We build welding stations for makers of long frames and tanks. We need a welding robot that travels along the floor beside the work and reaches both low and high seams.

1. Volume is 20 stations a year. Aim for a works cost of 140,000 euros each. Money spent on tools must pay back at that number.
2. It welds straight, level seams up to 2.9 m long in one pass, with the torch held at one angle. Seams lie 0.8 to 3.0 m above the floor, up to 1.4 m to one side of the travel path's centre line.
3. The process is TIG at up to 450 A, with preheated 1.2 mm filler from 15 kg spools, 300 mm across. Joints may lie a few millimetres off their place, and the torch must follow them.
4. The tool face is to ISO 9409-1-50-4-M6 and carries 20 kg.
5. Between seams it moves at 0.4 m/s along the floor and 0.12 m/s up or down.
6. What travels, with its equipment, passes through a lane 2.5 m wide and 5.3 m high; only the arm reaches out of it. The fixed path inside the fence is at most 5.5 m long.
7. Floors are out of level by up to 5 mm along the path. The hall crane lifts 2 t.
8. Supply is 400 V three-phase. The operator stops and restarts the station from outside the fence. Nothing may drop when power fails.
9. A torch that hits the work must give way and stop the station.
10. Halls have grinding dust and spatter. Guides that need regular grease get it from at most three points.
11. Our own fitters must be able to change any motor or gear unit on site.

## Design

**Where the wrist has to be**

The sensor must run ahead of the torch, so the head lies along the seam. With the torch upright, its tip is 0.35 m below the wrist centre and 0.47 m ahead of it. Seams at 0.8 to 3.0 m therefore put the wrist 1.15 to 3.35 m above the floor, 1.4 m from the centre line.

I choose an arm with 150 mm from first axis to shoulder, a 790 mm upper arm, a 250 mm elbow offset and an 835 mm forearm. Shoulder to wrist is then at most 790 + √(835² + 250²) = 1,662 mm.

**Why the arm hangs and rises**

An arm standing on the carriage has its shoulder near 1.0 m. The top seam then needs the wrist 2.4 m above it, which is out of reach. A portal over the work needs a second rail outside the lane. So the arm hangs from a boom on a travelling column.

A fixed boom at the best height still needs √(1.25² + 1.10²) = 1.67 m, more than the arm has dead straight. The boom must rise. I also want the wrist never above the shoulder, because the hoses hang from the boom's tip. Keeping the reach under 1.5 m as well asks for about 1.4 m of lift. Between its limit switches the lift has 1,455 mm, and the shoulder runs from 1.93 to 3.39 m. The boom points along the track and needs no slewing or telescope, since travel covers the length.

**Lifting 700 kg and holding it**

Arm, tool, boom, saddle and wire supply come to an estimated 700 kg, or 6.9 kN. The travel axis' rack drive would give only 4 kN. A hanging 50 x 10 ball screw with a 3:1 angle gearbox gives 8 N m × 3 × 0.95 × 0.9 × 2π / 0.010 m = 12.9 kN. At 150 mm/s the motor turns at 2,700 rpm.

A ball screw runs back under load, so the motor has a spring brake: 12 × 3 × 2π / 0.010 = 22.6 kN. A safety nut follows the main nut. Two taper roller bearings in a turned steel head carry the screw from above, which keeps it in tension.

**Moving 3.3 t along the floor**

A 10 mm lead screw would need 2,400 rpm at 0.4 m/s. At 3.5 m long and 50 mm thick it whirls near 500 rpm. I use a rack with a 24-tooth, module 3 pinion and a 20:1 gearbox: 8 × 20 × 0.9 / 0.036 m = 4 kN, enough for 1 m/s² with friction. At 500 mm/s the motor turns at 2,650 rpm.

The limit switch trips 120 mm before the buffers. Stopping there from 500 mm/s takes 1.04 m/s², or 3.4 kN; the brake gives 12 × 20 / 0.036 = 6.7 kN. That stops it in 62 mm and leaves 0.12 s for switch and brake to respond, which their data must confirm.

Controller and welding sources ride on the column. This makes the moving mass large, but keeps the torch leads short. It also helps balance: column, carriage and equipment hold down an estimated 1,350 kg m behind the front guide blocks, against 560 kg m ahead of them.

**A boom and column sized for stiffness**

With the arm stretched forward, the moment on the lift rails is about 7.5 kN m. The blocks stand 460 mm apart, so each takes 7.5 / 0.46 / 2 = 8 kN, which is modest for size 35.

The boom is a box of 10 mm plate, 340 mm wide and 230 mm deep, with a haunch at its root. Its second moment is about 98 × 10⁶ mm⁴, so 2.65 kN at 1.4 m bends it by 0.12 mm. The column is 550 mm wide, with a 20 mm face and 12 mm walls. Under 7.5 kN m it leans about 0.16 mm at 3.3 m above its foot. Stress is only a few MPa.

Track and column are S355 plate and tube, cut and welded, which needs no large tools at 20 a year. Welding distorts them, so they are straightened to 2 mm and stress relieved. The rail seats are then milled 5.5 mm deep, which leaves shoulders to push the rails against.

**Torque at each joint**

- J1 stands upright, so weight puts no torque on it. Its 800 N m turns about 160 kg m² at 5 rad/s².
- J2 needs about 900 N m with the arm level and 20 kg on the flange. Its reducer is rated for 1,225 N m.
- J3 needs about 340 N m and has 495.
- J4, J5 and J6 have 90, 63 and 40 N m. I allow tool moments of only 44, 44 and 22 N m.

J1 to J3 use cycloidal reducers with their own main bearings, so the castings need no bearing seats there. J4 uses a planetary gearbox and a spur pair, whose play an eccentric bush takes out. J5 and J6 have hypoid sets in the two cheeks of the fork, which keeps both motors back in the forearm.

**Castings and covers at 20 a year**

The cost aim rules out die-casting tools, and milling hollow links from solid wastes metal. Base and turret are sand-cast iron. The links beyond J2 are sand-cast A356, because their weight loads J2. They have 2° draft and 3 mm of machining stock. The two motor covers are nylon powder prints and need no tool. Travel, lift and J1 share one motor, and J4 to J6 share another.

**A head that gives way**

The TIG torch, wire guide, pull drive and laser seam sensor sit on one 10 mm aluminium plate. A phenolic block insulates it from the arm. The head weighs about 10 kg, with its centre about 0.36 m from J5 and 0.18 m off J6, so it loads them with 35 and 18 N m. A spring-seated collision sensor lets go at 60 N m, tilts 10° and opens the stop circuit.

**Cables and hoses**

Mains and gas run through a floor chain and up inside the column, and the arm's cables through a lift chain. The track chain bends at only 88 mm, so each heavy welding lead is four single cores. The arm's harness passes through the centre of J1, the hollow upper arm and the J4 spindle. Torch hoses hang outside in loops, one of them deep enough for the lift's stroke.

**Building and opening it**

The track is set on twelve pairs of jack screw and floor pad. The carriage follows, then column, lift drive, saddle and boom. The arm is built upright, turned over and screwed under the boom on two pins. The J4 gear has puller threads. The wrist motors have spare lead coiled behind them, so they come out of the forearm before they are unplugged.

**Check against the brief**

1. Cost: not costed. Shared motors, sand castings, cut plate and printed covers serve it. The sum, with what the casting patterns add at 20 a year, has to be worked out before release.
2. Seams: met by geometry. Travel between switches is 3,245 mm, and the longest reach needed is 1.47 of 1.66 m. Arm and hose clearance is to be tested.
3. Welding: missed by the work's return lead and by the filler's lead to the contact tip. The rest is met on ratings, with a 500 A source and torch and a 220 A filler supply. Their duty at full current isn't given, and must be shown to cover a 2.9 m pass. Seam tracking is to be tested. The return lead carries arc and filler current together. At full current that is (450 + 220) / 4 = 168 A in each 25 mm² core; one alone in open air bears about 180 A, and four bundled in a chain bear less. The filler current must get a return lead of its own, of two such cores at 220 / 2 = 110 A each. It replaces the single core from the filler supply to the source, which 220 A overloads too. Its way through the track chain and the deck has to be worked out, and may need a wider chain. That leaves 450 / 4 = 113 A in each of the four cores, whose heat in the chain is still to be tested. The lead from the filler supply to the contact tip is a single core of the same thickness, and 220 A is too much for it. It must be two such cores as well, at 110 A each; their way along boom and arm, and their clamps, have to be worked out.
4. Tool face and 20 kg: met while the load's centre is within 0.22 m of J5 and 0.11 m of J6's axis.
5. Speeds: met, 0.5 and 0.15 m/s.
6. Lane: met, 2.24 m wide and 4.79 m high over the lift motor's cable. The track is 4.95 m long.
7. Floor and crane: the jacks cover 5 mm, and the holding-down screws keep 13 mm of thread. The heaviest lift, the column, is estimated at 1.4 t and is to be weighed.
8. Supply and stops: the stops are met. The supply box with stop, start and reset stands outside the fence, and every axis has a brake; the tightest, J5's, holds 2.3 × 28 / 24 × 45 = 121 N m against 44. All units on the mains take 400 V, but source and cooler draw 19.5 of the 32 A feed's 22.2 kVA. If the filler supply draws over 2.7 kVA, breaker and cores must grow; its maker has to say.
9. Collision: to be tested. The tungsten gives at most 85 mm, and from 0.5 m/s the travel brake uses 62 of them. If the stop circuit needs more than the 0.046 s left, travel near the work must be slower or the sensor give more.
10. Dust and grease: bellows close off the lift's guides. The track covers leave the rails open from above, so dust there is to be tested. Two nipples feed eight blocks, the ball nut and the screw's bearings, so the grease limit is met. The rack has no feed and needs a brush.
11. Repair: each drive can be unscrewed, but a new wrist gear set needs its shims lapped; the time on site is to be tested. The cycloidal reducers lie between catalogue sizes, so spares must be kept. The brakes sit in the motors, so without the lift's motor or gearbox 700 kg runs down, and without J2's or J3's motor the arm falls. So each station comes with two adjustable steel props, in lengths for any gap from 95 to 1,595 mm between the column's ledge and the saddle, and with a 1 t sling from boom to forearm. Each prop must bear the 700 kg alone, and its section is still to be calculated. Props or sling take the weight before a drive is unscrewed. J1's reducer carries the whole arm, which must first come off the boom; a cradle to lower it has yet to be designed. The lower bellows come off for the props, and their screws then hold the props at both ends.

J2 to J6 have no hard stops, and the hoses allow less than the bare arm's range. Both depend on limits set in the controller. If a plain limit fails, the arm can strike a fitter who is teaching beside it, or tear a live lead. So the controller is bought with safety-rated position limits that open the stop circuit, and the motors with encoders to match. J1 has such a limit too, as its hard stops do not spare the hoses. The limits are set from the hose test of point 2, short of a taut hose by the angle in which the axis stops.

The model below does not yet have the filler current's own return lead, nor the second core of its lead to the contact tip, which point 3 calls for, nor the props, sling and cradle of point 11. All of these hold up its release.

design.py (build123d, millimetres) builds the pieces and their assembly, and ends with product, the parts list, where each made piece names the folder of its shop programs. Part 1 of 6:

FILE: design.py
"""Eight-axis welding station: a six-axis arm hangs under a boom that rises on a column, which travels on a floor track."""
import math
from collections import namedtuple
from functools import cache

from build123d import *


X, Y, Z = Vector(1, 0, 0), Vector(0, 1, 0), Vector(0, 0, 1)
O = Vector(0, 0, 0)
CUT = Mode.SUBTRACT
SIDES = (-1, 1)

# ---- Metric screws, ISO 4762: pitch, clearance hole, head, counterbore, hexagon key
Metric = namedtuple("Metric", "pitch clear head sink key")
METRIC = {3: Metric(0.5, 3.4, 5.5, 6.5, 2.5), 4: Metric(0.7, 4.5, 7, 7.5, 3), 5: Metric(0.8, 5.5, 8.5, 9.5, 4),
          6: Metric(1, 6.6, 10, 11, 5), 8: Metric(1.25, 9, 13, 14, 6), 10: Metric(1.5, 11, 16, 17, 8),
          12: Metric(1.75, 13.5, 18, 19.5, 10), 16: Metric(2, 17.5, 24, 26, 14), 20: Metric(2.5, 22, 30, 33, 17)}
# Parallel keys, DIN 6885, by shaft: width, height above the shaft; the hollow spindle takes a smaller key than a solid one
KEYS = {10: (3, 1.2), 11: (4, 1.5), 16: (5, 2), 20: (6, 2.5), 24: (8, 3), 30: (8, 3), 32: (10, 3), 60: (10, 3)}
WASHERS = {6: (6.4, 12, 1.6), 8: (8.4, 16, 1.6), 10: (10.5, 20, 2), 20: (21, 37, 3)}  # ISO 7089
DOWELS = {"Hub dowel": (6, 16), "Flange dowel": (6, 16), "Wrist dowel": (6, 60), "Clocking pin": (8, 20), "Locating pin": (12, 30)}  # ISO 2338
SLOT_PLAY, SLOT_RUN = 0.03, 1  # a pin beside a spigot or another pin stands in a slot that points at it, with this room across and along
DOWEL_D, CLOCKING_D, LOCATING_D = (DOWELS[pin][0] for pin in ("Hub dowel", "Clocking pin", "Locating pin"))
DOWEL_IN, CLOCKING_IN, LOCATING_IN = (DOWELS[pin][1] / 2 + 1 for pin in ("Hub dowel", "Clocking pin", "Locating pin"))  # depths of their blind holes
GROMMETS = {12: 4, 34: 6, 48: 6, 56: 7, 70: 10, 110: 10}  # by hole: length of the shank
CORD, GROOVE = 2.5, (3.3, 2)  # O-rings, and their groove: squeezed 20%
CLAMP_STAND, BASE_CLAMP_STAND = 24, 95  # of the rubber-lined clamps, from their wall; each has its bundle's size
CLAMPS = {"Hose clamp": (34, CLAMP_STAND), "Hose pack clamp": (41, CLAMP_STAND), "Harness clamp": (35, CLAMP_STAND), "Long harness clamp": (35, BASE_CLAMP_STAND),
          "Switch cable clamp": (5, CLAMP_STAND), "Earth cable clamp": (7, CLAMP_STAND), "Hot wire clamp": (11, CLAMP_STAND)}
DRAFT = 2  # degrees, on castings
STOCK = 3  # machining stock on castings
LEAD = 0.6  # lead-in chamfer of seats and spigots
# Tube ends and milled faces are deburred by hand before painting, and are drawn sharp
BREAK = 0.4  # on the plates' cut edges that a hand meets
# The seating plates are cut from 30 plate. Their weldments are straightened to 2 and stress relieved; then this stock is milled off the seating face
PLATE, FACING = 24.5, 5.5
# A machined place on a casting: a face (depth 0) or a bore, by its mouth and the way that it looks
Seat = namedtuple("Seat", "at way d depth", defaults=[0])

# ---- Greasing: deck and saddle each have a nipple, an elbow in the same hole, and a distributor that meters the grease into five lines
NIPPLE_M, NIPPLE_PITCH, LINE_D, PORT_M, PORT_DEPTH, FITTING_H = 10, 1, 6, 6, 8, 18
ELBOW_MOUTH = Seat(Vector(22, 0, 13), X, LINE_D)
DISTRIBUTOR, DISTRIBUTOR_SCREWS = (60, 80, 30), [(s * 20, -28) for s in SIDES]
DISTRIBUTOR_PORTS = [Seat(Vector(0, -DISTRIBUTOR[1] / 2, DISTRIBUTOR[2] / 2), -Y, PORT_M, PORT_DEPTH)]  # the inlet, then the outlets
DISTRIBUTOR_PORTS += [Seat(Vector(s * DISTRIBUTOR[0] / 2, y, DISTRIBUTOR[2] / 2), X * s, PORT_M, PORT_DEPTH) for s, y in ((1, -10), (1, 26), (-1, -10), (-1, 26), (1, 8))]

J1_Y, MOUNT_Z = -1495, 2595
SHOULDER_OUT, SHOULDER_UP = 150, 525
UPPER_ARM, ELBOW_OFFSET, FOREARM, FLANGE_OUT = 790, 250, 835, 100
J2_POSE, J3_POSE = -59, 83

# ---- Track
TRACK_MID, TRACK_LENGTH = -1235, 4920
STATION_PITCH, STATION_COUNT = 970, 6
STATIONS = [(k - (STATION_COUNT - 1) / 2) * STATION_PITCH for k in range(STATION_COUNT)]
BEAM = (180, 300, 10, 20)  # hollow section: width, height, wall, corner
BEAM_X, TRACK_HALF = 545, 635
RAIL_X, RAIL_Z = 485, 360
# Track and column are straightened to 2 and stress relieved; then the seats are milled this deep, which leaves the shoulders that rails and rack are pushed against
SHOULDER_H = 5.5
SEAT_T, SEAT_OUT, SEAT_IN, RACK_SEAT_IN = 19.5, 65, 35, 75  # from 25 plate; its edges from the rail's middle
BEAM_Z = RAIL_Z - SEAT_T - BEAM[1] / 2
TIE, TIE_LENGTH, TIE_Z, END_TIE_IN = (160, 130, 6, 12), 2 * BEAM_X - BEAM[0], 135, 90
BEAM_RIB, BEAM_RIB_Y = (40, BEAM[1] - 2 * BEAM[3], 20), -460  # on each beam's inner side
TAP_ROOM = 5  # a hole so much wider than the thread lets tap and chips run out where a welded piece lies behind a tapped one
END_PLATE = [(-635, 45), (635, 45), (635, 355), (420, 355), (380, 490), (-380, 490), (-420, 355), (-635, 355)]
END_T, END_BUFFER_X = 15, 300
COVER_T, COVER_SCREW_Z = 3, 150
TRACK_COVER = [(636.5, 86), (636.5, 438.5), (533, 438.5)]  # middle line of the sheet
PAD, LUG, LUG_Z = (130, 150, 20), (90, 66, 20), 62
JACK_X, HOLD_X = 28, 66  # from the beam's side
JACK_LENGTH, LOCK_WASHER = 80, (4.1, 7.6, 0.9)
TRAY, TRAY_MID, CHAIN_X = (200, 3020, 8), -330, -25
TRAY_Z = TIE_Z + TIE[1] / 2 + TRAY[2]
TRACK_EARTH, DECK_EARTH = (41, -1780), (75, 340)  # earth studs
EARTH_CLAMP, LEAD_CLAMP_Z = Vector(TRACK_EARTH[0], TRACK_EARTH[1] - 40, TRAY_Z), 290
Rail = namedtuple("Rail", "w h waist pitch holes m sink top gap block_w block_l grid block_m")
TRACK_RAIL = Rail(45, 38, 35, 105, 46, 12, 17, 70, 9.5, 86, 139, 60, 10)
LIFT_RAIL = Rail(34, 29, 25, 80, 28, 8, 12, 55, 7.5, 70, 112, 50, 8)
RACK_MODULE, RACK_TEETH, RACK_SIZE, RACK_X, RACK_LEAD = 3, 400, 29, -412, 160  # RACK_LEAD: teeth from its middle to the pinion
SEAT_LENGTH = TRACK_RAIL.holes * TRACK_RAIL.pitch / 2  # two lengths lie under each rail
RACK_HOLE_X, RACK_HOLE_PITCH, RACK_SHOULDER = -17, SEAT_LENGTH / 10, RAIL_X + RACK_X + RACK_MODULE - RACK_SIZE
BUFFER_D, BUFFER_H = 70, 75
BUFFER_PAD = (72, 20)  # under the lift's buffers, so that the bellows are not yet closed when these are squeezed by a quarter
LIFT_STOP = BUFFER_H + BUFFER_PAD[1]
# Deck and saddle slide across the overtravel switches' faces, and trip them their stopping distance before the buffers
SWITCH_D, SWITCH_OUT, SWITCH_TAIL, SWITCH_GAP = 18, 35, 30, 3
TRACK_SWITCH_IN, LIFT_SWITCH_IN = BUFFER_H + 120, LIFT_STOP + 20
SWITCH_LUG_T, LIFT_SWITCH_X, SWITCH_LEAD_Y = 8, -248, 30
# The supply box has the main switch for both feeds, and the stop, start, reset and mode buttons. It stands outside the fence, behind the track's
# far end and 0.9 m beyond all that moves, and faces away from the station
SUPPLY_AT, SUPPLY_BOX, SUPPLY_BOX_Z, SUPPLY_KNOBS_Z, SUPPLY_BUTTONS_Z = (400, 2100), (300, 500, 150), 950, 1370, 1250
SUPPLY_SCREWS = [(s * 120, SUPPLY_BOX_Z + up) for s in SIDES for up in (30, 470)]
SUPPLY_GLANDS = {"hall": -125, "fence": -85, "stop": 45, "controller": 85, "welding": 125}
STAND_FOOT, STAND_TUBE, STAND_POST, STAND_PLATE_T, STAND_ANCHORS = (340, 340, 10), (80, 80, 5, 8), 1400, 8, 280
FLOOR_DUCT_X, FLOOR_DUCT_LENGTH = 85, 660  # guards the cables from the stand to the track
Chain = namedtuple("Chain", "fixed radius moving width height pitch")
TRACK_CHAIN = Chain(2310, 88, 140, 170, 46, 70)
LIFT_CHAIN = Chain(210, 133, 700, 104, 56, 70)
TRACK_LOOP_Y, LIFT_LOOP_Z, LIFT_CHAIN_Y, CHAIN_TAB = 620, 3420, 210, 50

# ---- Carriage
DECK_Z = RAIL_Z + TRACK_RAIL.top
DECK_HALF, DECK_FRONT, DECK_BACK = 528, -385, 900
TRACK_BLOCKS = [(s * RAIL_X, y) for s in SIDES for y in (-290, 600)]
DECK_HOLDS = [(s * RAIL_X, y) for s in SIDES for y in (-100, 300, 700)]  # holes that it is clamped by for milling
FRAME, FRAME_HALF, FRAME_FRONT, FRAME_BACK = (80, 120, 8, 12), 440, -290, 660
FRAME_SIDE, FRAME_END = FRAME_BACK - FRAME_FRONT - FRAME[0], 2 * FRAME_HALF - FRAME[0]
FRAME_Z = DECK_Z + PLATE
TABLE_Z = FRAME_Z + FRAME[1]
FOOT_Z = TABLE_Z + PLATE
FOOT_HALF, FOOT_FRONT, FOOT_BACK = 390, FRAME_FRONT + 10, FRAME_BACK - 10
FOOT_ROW, FOOT_ROWS_Y = (-345, -170, 0, 170, 345), (FRAME_FRONT + FRAME[0] / 2, FRAME_BACK - FRAME[0] / 2)  # over the middles of the frame's ends
FOOT_BOLTS = [(x, y) for y in FOOT_ROWS_Y for x in FOOT_ROW] + [(s * FOOT_ROW[-1], y) for s in SIDES for y in (40, 330)]
FOOT_JACKS, JACK_NUT = [(s * 362, y) for s in SIDES for y in (-200, 570)], (30, 18)  # they lift the foot for shimming the column plumb
RISER, RISER_D = (CHAIN_X, 320), 110  # cable way into the column
NIPPLE_AT, DECK_DISTRIBUTOR = (140, -360), (140, -130)  # for the four track blocks and the screw head

# ---- Column
COLUMN_Z, CAP_Z, CAP_T = FOOT_Z + PLATE, 4430, PLATE
COLUMN_H = CAP_Z - COLUMN_Z - 2  # the lid stands proud of the walls, and is faced square to the rail seats
COLUMN_HALF, COLUMN_BACK, COLUMN_WALL = 275, 560, 12
FACE_Y, FACE_T, FACE_HALF = 59, 20, 300
BAR_W, BAR_T = 60, 49.5  # from 55 bar
LIFT_RAIL_X, LIFT_RAIL_MID = 190, 3280
LIFT_RAIL_Y = FACE_Y - BAR_T
SADDLE_Y = LIFT_RAIL_Y - LIFT_RAIL.top
FRONT_Y = SADDLE_Y - PLATE
DIAPHRAGM_Z, DIAPHRAGM_T, LID_T = (1150, 2300, 3400), 10, PLATE
CAP_SCREWS = [(s * 210, y) for s in SIDES for y in (140, 310, 480)]
CAP_PINS = [(s * 210, 225) for s in SIDES]
WALL_PORTS, CAP_PORT_Y, PORT_D = [(320, 1330), (LIFT_CHAIN_Y, 2560), (440, 800)], 450, 70
LEDGE_TOP, LEDGE_T = 2115, 25
BEARING_PLATE = (120, 90, 20)  # holds the screw's foot; it finds its place with the saddle down, and is screwed tight there
BEARING_PLATE_SCREWS = [(s * 46, t * 30) for s in SIDES for t in SIDES]
COLUMN_EARTH = (115, 1250)
GUSSET_T, KNEE_Z, TOE_Y = 15, 1375, -215
SKIRT_LENGTH = math.hypot(KNEE_Z - COLUMN_Z, FRONT_Y - TOE_Y)
SKIRT_LEAN = math.degrees(math.atan2(FRONT_Y - TOE_Y, KNEE_Z - COLUMN_Z))
SHEET_SCREWS = (50, 350, 650)  # up from each front sheet's lower edge
LIFTING_LUG, LUG_EYE, LIFTING_Y = [(0, -170), (120, -40), (120, 30), (0, 30)], (68, -22), 120
DUCT, DUCT_Z, DUCT_LENGTH = (60, 120, 3, 6), 2900, 440

# ---- Shelves
SHELF_TUBE, SHELF_T, SHELF_OUT = (50, 50, 4, 6), 5, 1120
SHELF_ARMS_Y, SHELF_FRONT, SHELF_BACK = (110, 525), 85, 865
SHELF_ARM = SHELF_OUT - SHELF_TUBE[0] - COLUMN_HALF
LEFT_SHELF_Z, RIGHT_SHELF_Z, TOP_SHELF_Z = 1170, 935, 2410
LEFT_BRACE, RIGHT_BRACE, TOP_BRACE = (640, 420), (370, 218), (260, 300)  # run and rise of the middle line
TOP_SHELF, TOP_SHELF_LIP = (330, 470), 85
CABINET, CABINET_AT, CABINET_SLOPE = (520, 740, 1080), (-605, 460), (140, 320)
SOURCE, SOURCE_AT = (330, 680, 880), (570, 450)
COOLER, COOLER_AT = (250, 620, 320), (940, 410)
HOT_WIRE, HOT_WIRE_AT = (180, 420, 170), (495, 320)
GLAND_PLATE, SWITCH_PORT = 14, Seat(Vector(-235, FACE_Y, 2000), -Y, 34)
FEET_IN = 90  # the units' fixing threads, from their ends
EYE_X, EYE_Y, EYE_T = 1005, (88, SHELF_BACK), 10  # on the shelf's rims, outside the door's sweep
RIGHT_EYE = (360, 113)  # on the welding shelf and on the top shelf
VALVE_BOX, VALVE_AT = (150, 120, 130), (480, 2420)

# ---- Saddle and lift drive
SADDLE_Z, SADDLE_H, SADDLE_HALF = 2370, 630, 300
LIFT_BLOCKS = [(s * LIFT_RAIL_X, z) for s in SIDES for z in (85, 545)]
LIP_X, LIP_IN = (-250, 0, 250), 12  # screws of the bellows' end frames
SCREW_Y, SCREW_D, SCREW_LEAD = 8, 50, 10
NUT_D, NUT_PCD, NUT_ANGLES = 75, 93, (0, 35, 145, 180, 215, 325)
BRACKET = (240, 98, 60)
BRACKET_SCREWS = [(s * x, 35) for s in SIDES for x in (72, 102)]
# The saddle is cut from 35 plate and milled on both sides after welding; a land for the stop bar stays on its back: half width, lower edge, height
SADDLE_LAND = (150, 70, 5)
STOP_BAR, STOP_BAR_Z = (260, 85, 20), 605
SADDLE_NIPPLE, SADDLE_DISTRIBUTOR = (275, 130), (95, 325)  # for the four lift blocks and the ball nut
NUT_FLANGE = (110, 16)
NUT_PORT = Seat((X * NUT_FLANGE[0] / 2).rotate(Axis.Z, 197.5) - Z * NUT_FLANGE[1] / 2, X.rotate(Axis.Z, 197.5), PORT_M, PORT_DEPTH)
LIFT_BUFFER_X = 105
HEAD_SCREWS = [(s * 56, t * 32) for s in SIDES for t in SIDES]
HEAD_H, HEAD_SPIGOT = 95, 65
SCREW_HEAD = [(42.5, -HEAD_SPIGOT), (49.98, -HEAD_SPIGOT), (49.98, 0), (80, 0), (80, HEAD_H), (45, HEAD_H), (45, 5), (40, 5), (40, -15), (35, -15), (35, -25),
              (40, -25), (40, -56), (42.5, -56)]
# Grease enters between the head's seal and its lower bearing, rises through both bearings, and leaves by a relief valve
HEAD_SEAL_Z, HEAD_INLET, HEAD_RELIEF = SCREW_HEAD[-1][1], Seat(Vector(-50, 0, -50), -X, PORT_M, 12), Seat(Vector(0, 80, 10), Y, 8, 37)
ANGLE_BOX_PCD, ANGLE_BOX_AXIS, ANGLE_BOX_BACK, LIFT_RATIO = 142, 84, 110, 3

# ---- Boom; outlines are (y, height above the arm's mounting face)
ROOT_Y, BOOM_HALF, BOOM_T = FRONT_Y - PLATE, 170, 10
ROOT_HALF, ROOT_FROM, ROOT_TO = 250, 26, 560
ROOT_BOLTS = [(s * 215, z) for s in SIDES for z in (160, 280, 400, 480)] + [(s * 80, 525) for s in SIDES]
ROOT_PINS = [(s * 215, 220) for s in SIDES]  # the boom hangs on them while its bolts are started
BOOM_SIDE = [(ROOT_Y, -190), (ROOT_Y, 255), (-1530, 255), (-1670, 160), (-1670, PLATE), (-720, PLATE)]
BOOM_TOP = [(ROOT_Y, 250), (-1528.5, 250), (-1665, 157), (-1665, PLATE + BOOM_T)]
BOOM_BOTTOM = [(-1670, PLATE + BOOM_T / 2), (-719, PLATE + BOOM_T / 2), (ROOT_Y - 2, -184)]
BOOM_RIBS_Y, BOOM_PORT, BOOM_EXIT_Y = (-780, -1290), (-520, 125), -1080
# The arm's cables enter the boom under a hood on its left side: the sheet's middle line (x, z), its two ends, and its screws
CABLE_HOOD = [(-BOOM_HALF - out - COVER_T / 2, z) for out, z in ((0, 2815), (0, 2780), (60, 2780), (60, 2632))]
CABLE_HOOD_Y, CABLE_HOOD_SCREWS = (-870, -290), [(y, 2802) for y in (-830, -580, -330)]
BOOM_PAD, HOSE_EYE_Y = 380, -45
HOSE_ARM, HOSE_ARM_Y, HOSE_Z = (830, 60, 20), -156, 2710  # carries the hanging loop of the torch hose
ARM_CLAMPS_X, SIDE_CLAMPS = (380, 975), [(-450, HOSE_Z), (-1000, 2660)]
PLATFORM_Z, PLATFORM_T = 2622, 8
PLATFORM = [(-BOOM_HALF, -450), (-BOOM_HALF, -110), (-480, -110), (-480, 290), (-680, 290), (-940, -110), (-940, -450)]
PLATFORM_BEAM, PLATFORM_BEAM_Y = 380, -420
FEEDER, FEEDER_AT = (210, 250, 200), (-665, -320)
DRUM_AT, DRUM_D, DRUM_W = (-670, -130, 2885), 310, 175
STAY, STAY_TUBE, STAY_Y = (330, 230), (25, 25, 2.5, 4), -170
REGULATOR_ARM, REGULATOR_Y = [(-174, 2640), (-174, 2806), (-520, 2806)], -930
REGULATOR_STRIP, REGULATOR_ARM_Z, REGULATOR_X = (8, 80), (2670, 2740), (-490, -420)

# ---- Bought drive units
Motor = namedtuple("Motor", "side pilot pilot_h pcd m flange shaft reach stator brake encoder rear_socket shoulder", defaults=[False, 0])
SHAFT_SHOULDER_Z, CENTRE_M, CENTRE_DEPTH = 5, 8, 19  # the 130 frame's shaft end is 24 x 50 from its shoulder, with a centre thread to DIN 332
LARGE = Motor(130, 110, 4, 145, 8, 12, 24, 55, 125, 40, 35, shoulder=30)
LONG = LARGE._replace(stator=175)
MEDIUM = Motor(90, 80, 3, 100, 6, 10, 16, 35, 100, 30, 26)
SMALL = Motor(60, 50, 3, 70, 4, 6, 11, 28, 85, 30, 25, rear_socket=True)
# Cycloidal reducers: case flange, body in the housing, output face, input; their frames suit the arm and lie between catalogue sizes
Reducer = namedtuple("Reducer", "od flange pcd n m grip body depth out_d out_z out_pcd out_n out_m input_d bore ratio")
REDUCER_PLAY = 0.04  # of the spigots in their seats, H7/h6: each runs within 0.02 of its motor
J1_REDUCER = Reducer(262, 46, 242, 12, 10, 35, 222, 26, 190, 56, 140, 9, 12, 104, 66, 36.75)
# The output screws are class 12.9; at 30 kN each they hold 4700 N m on J2 and 2300 on J3
J2_REDUCER = Reducer(236, 26, 214, 12, 8, 17, 190, 55, 170, 31, 130, 16, 10, 40, 0, 161)
J3_REDUCER = Reducer(170, 22, 148, 12, 6, 15, 130, 38, 118, 27, 86, 12, 10, 28, 0, 156)
CLOCKING_INSET = 18  # of the pin in each output face, from its screws' circle
Gearbox = namedtuple("Gearbox", "motor body length flange_d flange pcd m pilot nose shaft reach ratio")  # the nose holds the output bearing
TRAVEL_BOX = Gearbox(LARGE, 128, 115, 190, 14, 166, 10, 110, 6, 32, 93, 20)
J4_BOX = Gearbox(SMALL, 68, 58, 94, 7, 80, 5, 50, 28, 20, 50, 25)
SHAFT_TIGHT = 0.01  # of a k5 shaft in its bearing
Bearing = namedtuple("Bearing", "bore od width grams name tight grip", defaults=[0.01, SHAFT_TIGHT])  # tight: in its seat; grip: on its shaft
SCREW_JOURNAL = 39.98  # g6: the ball screw slides through its thrust bearings, and the lock nut draws them against its shoulder
BEARINGS = {"Thrust bearing": Bearing(40, 80, 19.75, 420, "screw support bearing with tapered rollers, 40 x 80 x 19.75, 63 kN", 0.04, 0),
            "Floating bearing": Bearing(30, 62, 16, 200, "ball bearing 6206-2RS, 30 x 62 x 16", 0),
            "Spindle bearing": Bearing(60, 95, 18, 420, "ball bearing 6012 C3, 60 x 95 x 18", 0.03),
            "Cheek bearing": Bearing(45, 58, 7, 40, "thin section bearing 61809-2RS C3, 45 x 58 x 7, 6.1 kN static", 0.03, 0),
            "Cover bearing": Bearing(40, 68, 9, 130, "ball bearing 16008 C3, 40 x 68 x 9, 10.2 kN static", 0.03, 0),
            "Pinion bearing": Bearing(10, 34, 20, 100, "preloaded two-way angular contact thrust bearing ZKLN1034, 10 x 34 x 20, 13.4 kN, 18.8 kN static"),
            "Flange bearing": Bearing(30, 55, 10, 120, "crossed roller bearing 30 x 55 x 10, split outer ring, 8.36 kN")}
NEEDLES = {"Pinion needle bearing": Bearing(14, 22, 16, 21, "needle bearing NK14/16, 14 x 22 x 16, 10.1 kN, 11.5 kN static", 0.03),
           "Bevel needle bearing": Bearing(35, 45, 20, 70, "needle bearing NK35/20, 35 x 45 x 20, 24 kN, 38 kN static", 0.03)}
SEALS = {"Pipe seal": (60, 80, 8), "Spindle seal": (70, 100, 10), "Tail seal": (45, 62, 8), "Cheek seal": (45, 55, 4), "Flange seal": (40, 50, 4),
         "Screw seal": (60, 85, 8)}
SEAL_CONE = (2, 5.5)  # the 20 degree lead-in of a 60 shaft for its seal's lip, DIN 3760: on the radius, and its length

# ---- Spur gears; hub: diameter and length, on the upper face; tight: it is warmed to 150 C, under its temper, and slid onto its keyed shaft;
# thin: what comes off each tooth. Last stages have full teeth, are lapped after hardening, and their centres are set at fitting
Gear = namedtuple("Gear", "module teeth width bore thin tight hub", defaults=[0, None])
TRAVEL_PINION = Gear(RACK_MODULE, 24, 30, 32, 0.02, 0.03)
# J1's pinion slides on over its key. A screw in the shaft's end clamps its hub against the shoulder, through a washer that is recessed clear of the shaft
J1_PINION, J1_GEAR = Gear(2.5, 24, 24, 24, 0.05, -0.02, (36, 26)), Gear(2.5, 84, 22, 72, 0.05)
END_WASHER_T, END_POCKET = 7, (40, 18)  # the pocket in the turret clears washer and screw
END_WASHER = [(4.5, 1), (12.5, 1), (12.5, 0), (16, 0), (16, END_WASHER_T), (4.5, END_WASHER_T)]
J4_PINION, J4_GEAR = Gear(1.5, 28, 20, 20, 0.005, 0.02), Gear(1.5, 72, 18, 60, 0.005, 0.04, (70, 4))
WRIST_PINION, WRIST_GEAR = Gear(1, 24, 10, 11, 0.02, -0.02, (20, 8)), Gear(1, 28, 10, 10, 0.02, hub=(20, 6))  # a nut clamps the wrist gear
# The wrist pinion slides on over its key, and a set screw in its hub locks it
SET_SCREW = Seat(Vector(0, WRIST_PINION.hub[0] / 2, WRIST_PINION.width + WRIST_PINION.hub[1] / 2), Y, 4, 6)
PINION_AT = (RACK_X + RACK_MODULE * TRAVEL_PINION.teeth / 2, 790)
RACK_MID = PINION_AT[1] - RACK_LEAD * math.pi * RACK_MODULE
RACK_HOLES = [(RACK_HOLE_X, TRACK_MID - RACK_MID + (k + 0.5) * RACK_HOLE_PITCH) for k in range(-6, 10)]
J1_CENTRES = J1_GEAR.module * (J1_GEAR.teeth + J1_PINION.teeth) / 2
J4_CENTRES = J4_GEAR.module * (J4_GEAR.teeth + J4_PINION.teeth) / 2
J1_GEAR_PCD, HYPOID_RATIO = 88, 45
# J4 comes apart from behind: cover and lock nut come off, a puller on two M8 rods draws the gear against the spindle's tail, the key is
# lifted out, and the spindle is pressed forward with the forearm on it
PULLER_PCD, PULLER_M = 84, 8

# ---- Base; the arm's pieces are drawn as the arm stands upright, x forward
BASE_SIDE, BASE_FOOT, BASE_BOLTS, BASE_H, BASE_DECK = 343, 22, 292, 215, 190
BASE_PIN = (146, 104)  # it and its opposite locate the arm under the boom
BASE_BACK, PANEL, PANEL_Z, PANEL_WINDOW = -180, (170, 140, 4), 100, (130, 104)
PANEL_SCREWS = [(s * 76, t * 60) for s in SIDES for t in SIDES]
# The power socket is rectangular, size 16B, and the signal socket round, so that neither takes the other's plug
SOCKETS, SOCKET_D, PLUG_ENDS, SOCKET_BACK = [(0, -28), (42, 26)], 32, (130, 62), 18
POWER_FLANGE, POWER_WINDOW, POWER_GRID = (113, 43.5, 5), (82, 35), (103, 32)
BATTERY_AT, BATTERY_BOX, BATTERY_EARS, PANEL_EARTH = (-23, 28), (58, 62, 64), 35, (20, -1)
BATTERY_SCREWS = [(BATTERY_AT[0] + s * BATTERY_EARS, BATTERY_AT[1]) for s in SIDES]
BATTERY_LEAD = Seat(Vector(-12, 4, 0), -Z, 12, PANEL[2])
BOARD, BOARD_HOLES, STANDOFF = (70, 40, 1.6), [(s * 30, t * 15) for s in SIDES for t in SIDES], 10
STOP_R = 144  # the two swing stops meet a degree past J1's range
# Each is a short pin on a steel lug, and passes 2 clear of the other's lug
STOP_PIN, STOP_LUG, STOP_SCREWS, STOP_M = (22, 19, 12), (22, 70, 16), [(0, s * 24) for s in SIDES], 8
BASE_RING, BASE_CLAMP = 75, Vector(-66, 0, BASE_DECK)
# The pipe is 0.07 tight in the base. Its collar centres the turret by the reducer's bore, to 0.15, for 18 before its cone meets the seal's lip
PIPE_L, PIPE_COLLAR = 149, J1_REDUCER.bore / 2 - 0.15
PIPE = [(26, 0), (30.035, 0), (30.035, 22), (PIPE_COLLAR, 22), (PIPE_COLLAR, 50), (30, 58), (30, PIPE_L - SEAL_CONE[1]), (30 - SEAL_CONE[0], PIPE_L), (26, PIPE_L)]
BASE_SEATS = {"sole": Seat(O, -Z, 520), "top": Seat(Z * BASE_H, Z, 340),
              "output": Seat(Z * BASE_H, Z, J1_REDUCER.out_d, 3), "screws": Seat(Z * BASE_DECK, -Z, 176),
              "pipe": Seat(Z * (BASE_H - 3), Z, 60, BASE_H - BASE_DECK), "panel": Seat(Vector(BASE_BACK, 0, PANEL_Z), -X, 320)}

# ---- Turret; outlines are (x, z)
TURRET_Z = BASE_H - 3 + J1_REDUCER.out_z
J1_GEAR_Z, J1_MOTOR_Z, PIPE_SEAL_Z = 298, 353, 328
J2_CASE_Y, J2_MOTOR_Y, J2_SEAM_Y, J2_COVER_Y = -100, -18, 62, 250
SPIGOT, SHELL, COVER_PLAY = 14, 3, 0.4  # the covers' milled seat on the castings, their wall, and the play between them
TURRET_DISC = [(0, 265), (165, 265), (165, 330), (161, 338), (153, 342), (0, 352)]
TURRET_WEB = [(-32, 300), (100, 276), (196, 276), (204, 380), (222, 470), (-32, 470)]
SHOULDER_TUB = [(-34, 390), (225, 390), (272, 438), (272, 590), (210, 652), (40, 652), (-34, 578)]
SHOULDER_SCREWS = [(272, 480, X), (272, 555, X), (-34, 500, -X), (125, 652, Z)]
TURRET_HOLDS, HOLD_D = [(x, s * y) for s in SIDES for x, y in ((-64, 134), (0, 148), (64, 134))], 22  # holes that it is clamped by
SHOULDER_OUTLET, SHOULDER_SLOT = Seat(Vector(-32, J2_SEAM_Y + 44, 530), -X, 56, 7), 36  # for the harness; the slot opens it to the rim
TURRET_EYE = Vector(SHOULDER_OUT, -68, 650.5)
J2_AT = Vector(SHOULDER_OUT, 0, SHOULDER_UP)
J1_MOTOR_AT = Vector(-J1_CENTRES, 0, J1_MOTOR_Z)
TURRET_CLAMP = Vector(20, J2_MOTOR_Y + STOCK, 442)
# Inlet and outlet for the grease of J1 and J2, by their plugs' faces
TURRET_GREASE = [*(Seat(Vector(-32, s * 160.5, 310), Y * s, 8, 60) for s in SIDES), Seat(Vector(125, -31, 648), Z, 8, 83), Seat(Vector(268.5, -31, 505), X, 8, 75)]
TURRET_SEATS = {"sole": Seat(Z * TURRET_Z, -Z, 450), "J1 case": Seat(Z * TURRET_Z, -Z, J1_REDUCER.body, 56),
                "seal face": Seat(Z * PIPE_SEAL_Z, -Z, 110), "seal": Seat(Z * PIPE_SEAL_Z, -Z, 80, 8), "pipe": Seat(Z * (PIPE_SEAL_Z + 8), -Z, 63, 4),
                "J1 motor": Seat(J1_MOTOR_AT, Z, 180), "J1 pilot": Seat(J1_MOTOR_AT, Z, LARGE.pilot, 6),
                "J2 face": Seat(J2_AT + Y * J2_CASE_Y, -Y, 256), "J2 case": Seat(J2_AT + Y * J2_CASE_Y, -Y, J2_REDUCER.body, 56),
                "J2 motor": Seat(J2_AT + Y * J2_MOTOR_Y, Y, 176), "J2 pilot": Seat(J2_AT + Y * J2_MOTOR_Y, Y, LARGE.pilot, 6),
                "eye": Seat(TURRET_EYE, Z, 340)}

# ---- Upper arm; rows: z along it, middle x, width, inner and outer face
ARM_FACE, ARM_OUTPUT_Y, ARM_PARTING, ARM_WALL, ARM_SCREWS_Y = -128, -131, -156, 8, -156
ARM_ROWS = [(30, 0, 206, -133, -180), (130, -4, 164, -132, -191), (240, -8, 134, -121, -199), (350, -4, 124, -113, -201),
            (460, 4, 124, -111, -200), (570, 9, 130, -116, -195), (680, 6, 136, -129, -187), (780, 0, 144, -134, -178)]
ARM_HUBS = [(0, 236, -186, 164), (UPPER_ARM, 172, -186, 118)]  # z, diameter, outer face, recess
ARM_PORTS = [Seat(Vector(x, -120, z), Y, 48) for x, z in ((-14, 205), (4, 645))]  # for the harness
ARM_PLUGS, ARM_PLUG_D, ARM_PLUG_Y = [(0, 385), (8, 535)], 20, -115
ARM_HOLDS = [(x, z + v) for z in (0, UPPER_ARM) for x, v in ((10, 17), (-20, 0), (10, -17))]  # holes that its hubs are clamped by
UPPER_ARM_SEATS = {"J2 face": Seat(Y * ARM_FACE, Y, 244), "J2 output": Seat(Y * ARM_FACE, Y, J2_REDUCER.out_d, ARM_FACE - ARM_OUTPUT_Y),
                   "J3 face": Seat(Vector(0, ARM_FACE, UPPER_ARM), Y, 180),
                   "J3 output": Seat(Vector(0, ARM_FACE, UPPER_ARM), Y, J3_REDUCER.out_d, ARM_FACE - ARM_OUTPUT_Y),
                   "J2 screws": Seat(Y * ARM_SCREWS_Y, -Y, 152), "J3 screws": Seat(Vector(0, ARM_SCREWS_Y, UPPER_ARM), -Y, 108),
                   **{f"plug {k + 1}": Seat(Vector(x, ARM_PLUG_Y, z), Y, 28) for k, (x, z) in enumerate(ARM_PLUGS)}}

# ---- Elbow
J3_CASE_Y, J3_MOTOR_Y, J3_SEAM_Y, J3_COVER_Y = -104, -46, 40, 116
ELBOW_TUB = [(-86, -60), (-40, -128), (80, -132), (165, -55), (165, 60), (125, 92), (-45, 92), (-86, 50)]
ELBOW_SCREWS = [(-86, 0, -X), (165, -20, X), (20, 92, Z)]
ELBOW_WEB = [(70, 70), (160, -35), (300, 205), (118, 205), (118, 112)]
J4_BACK, J4_FRONT, J4_HEX = 110, 320, (90, 47, 78)  # housing: half width, half flat, half height
GEAR_COVER_T = 12
GEAR_COVER = [(88, 0), (46, 76), (-46, 76), (-88, 0), (-46, -122), (46, -122)]
GEAR_COVER_SCREWS = [(s * y, z) for s in SIDES for y, z in ((76, 0), (38, 62), (14, -110))]
GEAR_COVER_DOWELS = [(s * 44, -62) for s in SIDES]
# J4's gearbox sits in an eccentric bush, whose collar stands out round the gearbox's flange. With the four screws eased, a hook spanner in the collar's
# notches turns it from the slack end until the mesh has no play; then the screws clamp it. Its slots give 0.15 each way on the centres, and
# the middle notch points away from the spindle when these are nominal
BUSH_D, BUSH_COLLAR, ECCENTRIC, BUSH_SWING, BUSH_SLOT = 56, (100, 4), 0.3, 30, 6
BUSH_NOTCHES, BUSH_NOTCH_DEPTH, BUSH_SLOTS = (0, 180, 270), 5, range(45, 360, 90)
BUSH = [(22, -BUSH_COLLAR[1]), (BUSH_COLLAR[0] / 2, -BUSH_COLLAR[1]), (BUSH_COLLAR[0] / 2, 0), (BUSH_D / 2 - 0.015, 0),
        (BUSH_D / 2 - 0.015, GEAR_COVER_T), (22, GEAR_COVER_T)]
J4_BOX_X = J4_BACK - GEAR_COVER_T - BUSH_COLLAR[1]
J4_GEAR_X, J4_BEARINGS_X, SPINDLE_FACE, SPINDLE_PCD = 124, (146, 290), 336, 100
SPINDLE_NUT, SCREW_NUT = (60, 80, 11), (40, 58, 9)
SPINDLE_KEY, SPINDLE_KEY_SEAT = (10, 8, 18), Plane((25, 0, J4_GEAR_X + 12), x_dir=Z, z_dir=X)
SPINDLE = [(18, 96), (22.5, 96), (22.5, 112), (30, 112), (30, 166), (29.5, 172), (29.5, 282), (30, 288), (30, 308), (35, 308), (35, 322),
           (62, 322), (62, SPINDLE_FACE), (27.98, SPINDLE_FACE), (27.98, 340), (18, 340)]
# The lock nut clamps gear, inner rings and spacer against the spindle's shoulder. The spacer is ground at fitting to the distance that the
# inner rings keep under 1 kN, about this much under that of the outer rings, and so preloads the bearings; their rings are drawn flush
SPINDLE_NIP = 0.24
SPINDLE_SPACER = (60.2, 65, J4_BEARINGS_X[1] - J4_BEARINGS_X[0] - BEARINGS["Spindle bearing"].width - SPINDLE_NIP)
J4_AT = Z * ELBOW_OFFSET
ELBOW_INLET = Seat(Vector(-62.4, -20, -93.6), -X.rotate(Axis.Z, DRAFT).rotate(Axis.Y, -34), 34, 18)  # square to the drafted wall
ELBOW_OUTLET, ELBOW_SLOT = Seat(Vector(60, J3_COVER_Y, -10), Y, 34, 6), 11  # the slot opens it to the rim, under the leads
ELBOW_GREASE = [seat for s in SIDES for seat in (Seat(Vector(-82, -56.5, s * 14), -X, 8, 76), Seat(J4_AT + Vector(136, s * 85, 0), Y * s, 8, 25))]
WEB_FRONT = Vector(ELBOW_WEB[2][0] - ELBOW_WEB[1][0], 0, ELBOW_WEB[2][1] - ELBOW_WEB[1][1]).normalized()
TOOL_GLAND = Seat(Vector(ELBOW_WEB[1][0], 0, ELBOW_WEB[1][1]) + WEB_FRONT * 66, Y.cross(WEB_FRONT), 16, 20)  # the collision switch's lead leaves the arm here
J4_HOOD, J4_HOOD_SOCKET = (-130, -30, 40, -150, -38), Seat(Vector(-95, 48, -118), Y, 26, 8)  # from J4's axis: back, front, half width, bottom, top
ELBOW_SEATS = {"J3 face": Seat(Y * J3_CASE_Y, -Y, 182), "J3 case": Seat(Y * J3_CASE_Y, -Y, J3_REDUCER.body, 39),
               "J3 motor": Seat(Y * J3_MOTOR_Y, Y, 124), "J3 pilot": Seat(Y * J3_MOTOR_Y, Y, MEDIUM.pilot, 5),
               "back": Seat(J4_AT + X * J4_BACK, -X, 260), "gear room": Seat(J4_AT + X * J4_BEARINGS_X[0], -X, 120),
               "back bearing": Seat(J4_AT + X * J4_BEARINGS_X[0], -X, 95, 18),
               "front": Seat(J4_AT + X * J4_FRONT, X, 200), "seal": Seat(J4_AT + X * J4_FRONT, X, 100, 10),
               "front bearing": Seat(J4_AT + X * (J4_FRONT - 10), X, 95, 20), "datum": Seat(X * -84.8, -X, 230)}

# ---- Wrist, from its centre
FORK_BACK, FORK_THROAT, FORK_GAP, CHEEK_Y, CHEEK_D = -125, -108, 39, 70, 100
WRIST_SECTION, KEEPER_T, MOTOR_PLATE_T, GEAR_POCKET = (152, 104, 26), 11, 30, (33, 14)
MOTOR_PLATE_X = FORK_BACK - KEEPER_T - MOTOR_PLATE_T
WRIST_MOTOR, WRIST_SHAFT = (31, 8), (55, 18)  # (y, z) on the J6 side; the J5 side lies opposite
WRIST_SCREWS, WRIST_DOWELS, THROAT_SINK = [(s * 22, t * 45) for s in SIDES for t in SIDES], [(0, 46), (0, -46)], 9
# Each hypoid pinion runs in needles behind its head; its thrust, 3 kN rated and 6.2 at peak, goes into a preloaded two-way bearing, which the
# keeper plate clamps. The spacer is lapped to set the pinion's depth
PINION_BEARING_X, PINION_NEEDLES_X, PINION_HEAD, SPACER_T = -132, -58, (-38, -23), 2
PINION_SPACER_X, SPACER = PINION_BEARING_X + BEARINGS["Pinion bearing"].width, (10.2, 16, SPACER_T)
PINION_BORES = {"thrust": (34, PINION_SPACER_X - FORK_BACK), "relief": (22.5, PINION_NEEDLES_X - 1 - FORK_BACK),
                "needles": (22, PINION_NEEDLES_X + NEEDLES["Pinion needle bearing"].width - FORK_BACK), "head": (15, 97)}
# A shim lies behind each outer ring. It is ground from 1.5 to suit the measured ring, bore and recess, so that the screws nip the ring
KEEPER_SHIM, KEEPER_SHIM_STOCK, KEEPER_NIP = (26, 34.2, 1), 1.5, 0.04
KEEPER_RECESS, KEEPER_HOLE = (34.5, FORK_BACK - PINION_BEARING_X + KEEPER_SHIM[2] - KEEPER_NIP), 22
PINION_TAIL, TAIL_THREAD, NUT_POCKET = PINION_BEARING_X - WRIST_GEAR.width - WRIST_GEAR.hub[1], 10, (17, 23)
PINION_KEY, PINION_KEY_SEAT = (3, 3, 10), Plane((3.2, 0, PINION_BEARING_X - 9), x_dir=Z, z_dir=X)
# Each ring gear lies between a bearing in its cheek and one in its cover: the lapped spacer sets its mesh, the shim ring the preload
CHEEK_SEAL_Y, CHEEK_BOSS_D, CHEEK_BEARING_Y, CHEEK_FLOOR_Y, CHEEK_PILOT, CHEEK_PCD = 36.5, 66, 41, 48, (82, 3.5), 90
RING_FACE_Y, RING_BACK_Y, RING_SCREWS_Y, RING_D, HUB_D = 61.3, 68, 57, 76, 45
CHEEK_SPACER, RING_SHIM, COVER_RIM = (45.1, 48.8, SPACER_T), (40, 50, 1), 5
COVER_BEARING_Y = RING_BACK_Y + RING_SHIM[2]
HOUSING_HALF, NOSE_X, NOSE_D, NOSE_PCD, RETAINER_T = 35, 82, 73.5, 64, 9
NOSE_FACE = NOSE_X - 0.1  # the retainer clamps the bearing's split ring
PUSH_FIT = 0.01  # each ring gear is pushed into its bearings by hand, as it comes out again while its spacer is lapped
HUB_SCREWS, HUB_DOWELS = [(s * 7, t * 7) for s in SIDES for t in SIDES], [(0, s * 15) for s in SIDES]
OUTPUT_SCREWS, OUTPUT_DOWELS = [(s * 8, t * 5.5) for s in SIDES for t in SIDES], [(0, s * 10) for s in SIDES]
# The mitres have full teeth; the hub shim and the nose shim are lapped until the pair runs without play
BEVEL_TEETH, BEVEL_R, BEVEL_FACE, BEVEL_BACK, BEVEL_THIN, SHIM_T = 20, 25, 0.67, 28, 0.002, 1
SLEEVE_D, SLEEVE_X, SLEEVE_END, MITRE_FLOOR = 54, 68, 30, 14
NOSE_SLEEVE = [(22.5, SLEEVE_END), (SLEEVE_D / 2 - 0.015, SLEEVE_END), (SLEEVE_D / 2 - 0.015, SLEEVE_X), (NOSE_D / 2, SLEEVE_X), (NOSE_D / 2, NOSE_FACE),
               (27.5, NOSE_FACE), (27.5, NOSE_X - 10), (24, NOSE_X - 10), (24, NOSE_X - 11), (20, NOSE_X - 11), (20, SLEEVE_END + 20), (22.5, SLEEVE_END + 20)]
FORK_SEATS = {"back": Seat(X * FORK_BACK, -X, 200),
              **{f"{name} {s}": Seat(Y * s * y, Y * s, d, y - floor) for s in SIDES for name, d, y, floor in
                 (("cover", CHEEK_D + 8, CHEEK_Y, CHEEK_Y), ("pilot", CHEEK_PILOT[0], CHEEK_Y, CHEEK_Y - CHEEK_PILOT[1]),
                  ("gear", RING_D + 3, CHEEK_Y - CHEEK_PILOT[1], CHEEK_FLOOR_Y), ("bearing", 58, CHEEK_FLOOR_Y, CHEEK_BEARING_Y),
                  ("seal", 55, CHEEK_BEARING_Y, CHEEK_SEAL_Y - 1))}}
HOUSING_SEATS = {"nose": Seat(X * (SLEEVE_X - SHIM_T), X, 90), "sleeve": Seat(X * (SLEEVE_X - SHIM_T), X, SLEEVE_D, SLEEVE_X - SHIM_T - MITRE_FLOOR),
                 "near": Seat(Y * HOUSING_HALF, Y, 150), "far": Seat(-Y * HOUSING_HALF, -Y, 150),
                 "hub": Seat(-Y * HOUSING_HALF, -Y, HUB_D, 2), "cross bearing": Seat(Y * HOUSING_HALF, Y, 58, 7.2),
                 "cross": Seat(Y * (HOUSING_HALF - 7.2), Y, 55, HOUSING_HALF - 7.2 - MITRE_FLOOR)}
MITRE_ROOM, CROSS_CORE = Seat(X * MITRE_FLOOR, X, 44, 38), 32
RING_HUBS = {"J5": HOUSING_HALF - HOUSING_SEATS["hub"].depth, "J6": HOUSING_HALF + SHIM_T}
# Inlet and outlet for the grease of each hypoid room, of the mitres, and of each spur pocket
FORK_GREASE = [Seat(Vector(0, s * 56, t * 50), Z * t, 8, 12) for s in SIDES for t in SIDES]
FORK_GREASE += [Seat(Vector(-81, s * 74.5, s * WRIST_SHAFT[1]), Y * s, 8, 12) for s in SIDES]  # to the pinions' bearings
HOUSING_GREASE = [Seat(Vector(0, -8, t * 40), Z * t, 8, 24) for t in SIDES]
MOTOR_PLATE_GREASE = [Seat(Vector(s * 36, t * 51, MOTOR_PLATE_T - 8), Y * t, 8, 47) for s in SIDES for t in SIDES]
CHEEK_COVER = [(0, 9), (30, 9), (30, 8), (34, 8), (34, -1), (38.7, -1), (38.7, -3), (40.98, -3), (40.98, 0), (CHEEK_D / 2, 0), (CHEEK_D / 2, COVER_RIM),
               (40, COVER_RIM), (37, 12), (0, 12)]
RETAINER = [(24, 0), (37, 0), (37, RETAINER_T), (25, RETAINER_T), (25, 5), (24, 5)]
# Tool flange ISO 9409-1-50-4-M6, from its face; its shank and the bevel's spigot share the bearing's bore, 0.3 apart, so that the screws clamp it
OUTPUT_JOINT_X = NOSE_X - 6
FLANGE = [(0, -23.7), (15, -23.7), (15, -18), (20, -18), (20, -8), (31.5, -8), (31.5, 0), (15.75, 0), (15.75, -11), (0, -11)]
FLANGE_PCD, FLANGE_DOWEL = 50, 6

# ---- Forearm; rows: x from the elbow, width, height, corner
FOREARM_END, FOREARM_WALL = FOREARM + MOTOR_PLATE_X, 5
FOREARM_ROWS = [(SPINDLE_FACE - STOCK, 126, 122, 54), (400, 120, 106, 38), (470, 128, 96, 28), (540, 142, 96, 24),
                (610, 150, 101, 25), (FOREARM_END + STOCK, 153, 104, 26)]
FOREARM_CLAMP = Vector(400, -60, 0)
FOREARM_SEATS = {"back": Seat(X * SPINDLE_FACE, -X, 170), "pilot": Seat(X * SPINDLE_FACE, -X, 56, 5), "front": Seat(X * FOREARM_END, X, 200)}

# ---- Welding head; places on its plate are (forward, down) from the insulator's middle
NECK_L, INSULATOR_L, INSULATOR_FLAT, HEAD_LEAN, HEAD_T = 42, 100, 38, 18, 10
# The whole head hangs on a collision sensor, with the tool flange's pattern on both faces. Its springs let go at 60 N m, about 120 N at the tungsten and
# under half of what the flange bearing bears. Its switch opens at once, and the tungsten can give 85 while the axes stop
GUARD_D, GUARD_L, GUARD_CASE, GUARD_PLATE, GUARD_PIVOT, GUARD_BALL, GUARD_TILT = 70, 68, 49.5, 12, 30, 28, 10
GUARD_SOCKET = Seat(Vector(-GUARD_D / 2 - 12, 0, 20), -X, 10, 14)
PILOT, SCREW_FLOOR, NECK_SCREWS, GUARD_DOWEL = (31.5, 4), 9, 75, 15  # under the heads of the sensor's and the neck's screws; angles on their circle
NECK = [(10, -PILOT[1]), (PILOT[0] / 2 - 0.02, -PILOT[1]), (PILOT[0] / 2 - 0.02, 0), (33, 0), (33, NECK_L), (15, NECK_L), (15, NECK_L - 6), (10, NECK_L - 6)]
NECK_X = FLANGE_OUT + GUARD_L
INSULATOR_X = NECK_X + NECK_L
INSULATOR = [(0, -5), (14.95, -5), (14.95, 0), (38, 0), (45, 10), (45, 88), (42, 96), (36, INSULATOR_L), (0, INSULATOR_L)]
# The head plate's screws go into steel inserts; dowels hold it and the insulator against turning. Places on the flat: along, down
INSULATOR_SCREWS, INSULATOR_DOWELS = [(u, 10) for u in (-20, 0, 20)], [(s * 33, 10) for s in SIDES]
INSULATOR_SINK, INSERT, NECK_DOWEL = (13, 41.6), (8, 12, 15), 45  # the dowel in the neck: its angle on the screws' circle
HEAD_PLATE = [(-40, -22), (40, -22), (50, 60), (135, 75), (150, 170), (255, 185), (262, 255), (360, 262), (360, 320), (190, 320),
              (175, 255), (45, 255), (25, 150), (-70, 140), (-70, 55), (-40, 45)]
WIRE_DRIVE, WIRE_DRIVE_AT, WIRE_DRIVE_TILT = (90, 85, 70), (-26, 108), 18  # it points into the guide
WIRE_SLIDE, WIRE_SLIDE_AT = (70, 160, 50), (95, 170)
TORCH_AT, TORCH_D, TORCH_UP = (220, 255), 34, 36

TUNGSTEN_TIP, ARC, WIRE_ANGLE = 172, 4, 40  # the filler wire points at the foot of the arc
# The wire's way has two bends, whose corners lie so far from the drive's outlet and from the pool. Only its stick-out is heated
WIRE_OUTLET, WIRE_BEND, WIRE_CORNERS, LINER_GAP = Vector(60, -15, TORCH_UP), 120, (96, 104), 12
STICK_OUT, CONTACT_END, SLEEVE_LENGTH, TIP_M, TIP_THREAD = 15, 39, 15, 6, 6
CLAMP, CLAMP_SLIT = (70, 100, 74), 2
CLAMP_SCREWS, PINCH_SCREWS = [(s * 26, t * 35) for s in SIDES for t in SIDES], [(-28, 63), (28, 63)]
SENSOR, SENSOR_AT = (86, 115, 56), (328, 300)
UNIT_SCREWS = [(-20, 0), (20, 0)]
# Clamps on the plate's back, with their turn: one takes the drag of torch hose and hot-wire lead, one holds the lead again above the contact tip
HEAD_CLAMPS = {"Hose": ((44, 84), 0), "Hot wire": ((158, 236), 80)}


# ======== Features that the pieces share; each works on the part that is being built ========

def facing(at, way):
    """The plane at a point that looks along way."""
    return Plane(Vector(at), x_dir=Y if abs(way.X) > 0.5 else X, z_dir=way)


def spots(plane, places):
    return [plane.from_local_coords((u, v, 0)) for u, v in places]


def level(z, places):
    return spots(Plane.XY.offset(z), places)


def circle(pcd, count, start=0):
    turns = [math.radians(start + 360 * k / count) for k in range(count)]
    return [(pcd / 2 * math.cos(a), pcd / 2 * math.sin(a)) for a in turns]


def ring(at, way, pcd, count, start=0):
    return spots(facing(at, way), circle(pcd, count, start))


def grid(centres, across, along=None):
    return [(x + s * across / 2, y + t * (along or across) / 2) for x, y in centres for s in SIDES for t in SIDES]


def inset(outline, by):
    """A convex, anticlockwise outline with its sides moved in."""
    points = [Vector(*p) for p in outline]
    normals = [Z.cross(b - a).normalized() for a, b in zip(points, points[1:] + points[:1])]
    moved = [p + (m + n) * (by / (1 + m.dot(n))) for p, m, n in zip(points, normals[-1:] + normals, normals)]
    return [(p.X, p.Y) for p in moved]


def oblong(x0, x1, y0, y1):
    return [(x0, y0), (x1, y0), (x1, y1), (x0, y1)]


def ring_section(bore, od, length):
    return oblong(bore / 2, od / 2, 0, length)


def centred(width, height):
    return oblong(-width / 2, width / 2, -height / 2, height / 2)


def figure(plane, outline, corner=0):
    area = sum(a[0] * b[1] - a[1] * b[0] for a, b in zip(outline, outline[1:] + outline[:1]))
    with BuildSketch(plane) as sketch:
        Polygon(*(outline if area > 0 else outline[::-1]), align=None)
        if corner:
            fillet(sketch.vertices(), corner)
    return sketch.sketch


def slab(outline, thick, corner=0, plane=Plane.XY, mode=Mode.ADD):
    extrude(figure(plane, outline, corner), thick, dir=plane.z_dir, mode=mode)


def dressed(outline, thick, corner=0):
    """A plate whose outline is broken on both faces."""
    with BuildPart() as plate:
        slab(outline, thick, corner)
        chamfer(plate.faces().filter_by(Plane.XY).edges(), BREAK)
    add(plate.part)


def block(x0, x1, y0, y1, z0, z1, mode=Mode.ADD):
    with Locations(((x0 + x1) / 2, (y0 + y1) / 2, (z0 + z1) / 2)):
        Box(abs(x1 - x0), abs(y1 - y0), abs(z1 - z0), mode=mode)


def boss(points, way, d, length, mode=Mode.ADD):
    """Cylinders that stand on the points, along way."""
    with Locations(*[facing(p, way).location for p in points]):
        Cylinder(d / 2, length, align=(Align.CENTER, Align.CENTER, Align.MIN), mode=mode)


def spun(profile, at=O, way=Z, mode=Mode.ADD):
    """A (radius, height) profile revolved about way."""
    across = facing(at, way).y_dir.cross(way)
    revolve(figure(Plane(Vector(at), x_dir=across, z_dir=across.cross(way)), profile), Axis(Vector(at), way), mode=mode)


def eased(profile, by=LEAD):
    """An anticlockwise turned profile with a lead-in chamfer on each square outer corner."""
    points, out = [Vector(*p) for p in profile], []
    for before, here, after in zip(points[-1:] + points, points, points[1:] + points[:1]):
        into, onward = here - before, after - here
        square = into.normalized().cross(onward.normalized()).Z > 0.99
        if square and here.X > 0 and min(into.length, onward.length) > 2.4 * by:
            out += [here - into.normalized() * by, here + onward.normalized() * by]
        else:
            out.append(here)
    return [(p.X, p.Y) for p in out]


def drill(points, way, d, depth):
    """Holes in a face that looks along way; at a screw's own diameter they are tapped through."""
    boss(points, -way, d, depth, CUT)


def tap(points, way, m, depth=None):
    """Blind threads, with the tap drill running on under them."""
    depth, core = depth or 2.2 * m, (m - METRIC[m].pitch) / 2
    floor = depth + 2 * METRIC[m].pitch
    with BuildPart() as hole:
        spun([(0, 0), (m / 2, 0), (m / 2, -depth), (core, -depth), (core, -floor), (0, -floor - 0.6 * core)])
    with Locations(*[facing(p, way).location for p in points]):
        add(hole.part, mode=CUT)


def clear(points, way, m, depth, sink=0):
    """Clearance holes for screws, counterbored by sink."""
    drill(points, way, METRIC[m].clear, depth)
    if sink:
        drill(points, way, METRIC[m].sink, sink)


def pin_slots(points, way, run, d, depth):
    """Milled slots for pins of this size, which lie along run."""
    with BuildSketch(*[Plane(at, x_dir=run, z_dir=way) for at in points]) as slots:
        SlotCenterToCenter(SLOT_RUN, d + SLOT_PLAY)
    extrude(slots.sketch, depth, dir=-way, mode=CUT)


def head_room(at, way, d, depth):
    """A drilled recess, in which a clamping screw's head lies below the cutter."""
    spun([(0, 0), (d / 2, 0), (d / 2, depth), (0, depth + 0.3 * d)], at, -way, CUT)


def seat_cut(seat):
    """What the mill takes away at a seat."""
    r = seat.d / 2
    with BuildPart() as cut:
        if seat.depth:
            spun([(0, -seat.depth), (r, -seat.depth), (r, -LEAD), (r + LEAD, 0), (0, 0)], seat.at, seat.way)
        else:
            boss([seat.at], seat.way, seat.d, 30)
    return cut.part


def machine(seats):
    for seat in seats.values():
        add(seat_cut(seat), mode=CUT)


def drafted(sketch, up, down, edge=0, mode=Mode.ADD, draft=DRAFT):
    """A cast mass, drawn both ways from its outline on the parting, with rounded edges."""
    face = sketch.faces()[0]
    for side, height in ((face, up), (-face, down)):
        if height:
            way = side.normal_at()
            with BuildPart() as half:
                extrude(side, height, dir=way, taper=draft)
                if edge:
                    fillet(half.faces().sort_by(Axis(O, way))[-1].edges(), edge)
            add(half.part, mode=mode)


def core_block(outline, depth, corner, plane):
    """A core for a pocket, rounded at its floor."""
    with BuildPart() as core:
        slab(outline, depth, corner, plane)
        fillet(core.faces().sort_by(Axis(O, plane.z_dir))[-1].edges(), 5)
    add(core.part)


def cast_section(plane, width, above, below, corner):
    """A rounded section that is widest on the parting, the plane's x axis."""
    lean, half = math.tan(math.radians(DRAFT)), width / 2
    with BuildSketch(plane) as sketch:
        Polygon((half, 0), (half - lean * above, above), (lean * above - half, above), (-half, 0),
                (lean * below - half, -below), (half - lean * below, -below), align=None)
        fillet([v for v in sketch.vertices() if abs(v.Y) > 0.01], corner)
    return sketch.sketch


def key(shaft, z0, z1, mode=Mode.ADD):
    """A shaft's parallel key along +x, or the keyway for it."""
    width, proud = KEYS[shaft]
    block(0, shaft / 2 + proud + (0.2 if mode == CUT else 0), -width / 2, width / 2, z0, z1, mode)


def hollow_bar(section, length, start=0, end=0):
    """A hollow section along z about its middle; its ends are mitred across its width."""
    width, height, wall, corner = section
    with BuildSketch() as sketch:
        RectangleRounded(width, height, corner)
        RectangleRounded(width - 2 * wall, height - 2 * wall, corner - wall, mode=CUT)
    extrude(sketch.sketch, length / 2 + (width if start or end else 0), both=True)
    if start or end:
        a, b = (width * math.tan(math.radians(angle)) for angle in (start, end))
        side = [(-width, -length / 2 - a), (width, -length / 2 + a), (width, length / 2 + b), (-width, length / 2 - b)]
        slab(side, 2 * height, plane=Plane.XZ.offset(-height), mode=Mode.INTERSECT)


def brace_cuts(run, rise):
    """Length and mitres of a brace from a wall up to a shelf."""
    slope = math.degrees(math.atan2(rise, run))
    return math.hypot(run, rise), -slope, 90 - slope


def bend_radius(thick):
    return thick if thick < 4 else 2.5 * thick


def folded(line, thick, width):
    """Bent sheet: its middle line in x and y, width along z."""
    with BuildSketch() as sketch:
        with BuildLine():
            FilletPolyline(*line, radius=bend_radius(thick) + thick / 2)
            offset(amount=thick / 2, side=Side.BOTH)
        make_face()
        for end, before in ((line[0], line[1]), (line[-1], line[-2])):
            with Locations(end):
                Rectangle(thick, 2 * thick, rotation=math.degrees(math.atan2(end[1] - before[1], end[0] - before[0])),
                          align=(Align.MIN, Align.CENTER), mode=CUT)
    extrude(sketch.sketch, width / 2, both=True)


def dressed_fold(line, thick, width):
    """Bent sheet whose sides and ends are broken."""
    with BuildPart() as sheet:
        folded(line, thick, width)
        ends = [sheet.faces().sort_by_distance((*end, 0))[0] for end in (line[0], line[-1])]
        chamfer((sheet.faces().filter_by(Plane.XY) + ends).edges(), BREAK)
    add(sheet.part)


def gear_blank(gear):
    tip, bore = gear.module * (gear.teeth / 2 + 1), (gear.bore - gear.tight) / 2
    if not gear.hub:
        return [(bore + 0.4, 0), (tip, 0), (tip, gear.width), (bore + 0.4, gear.width), (bore, gear.width - 0.4), (bore, 0.4)]
    hub, top = gear.hub[0] / 2, gear.width + gear.hub[1]
    return [(bore + 0.4, 0), (tip, 0), (tip, gear.width), (hub, gear.width), (hub, top), (bore + 0.4, top), (bore, top - 0.4), (bore, 0.4)]


def involute(base, r):
    angle = math.acos(min(base / r, 1))
    return math.tan(angle) - angle
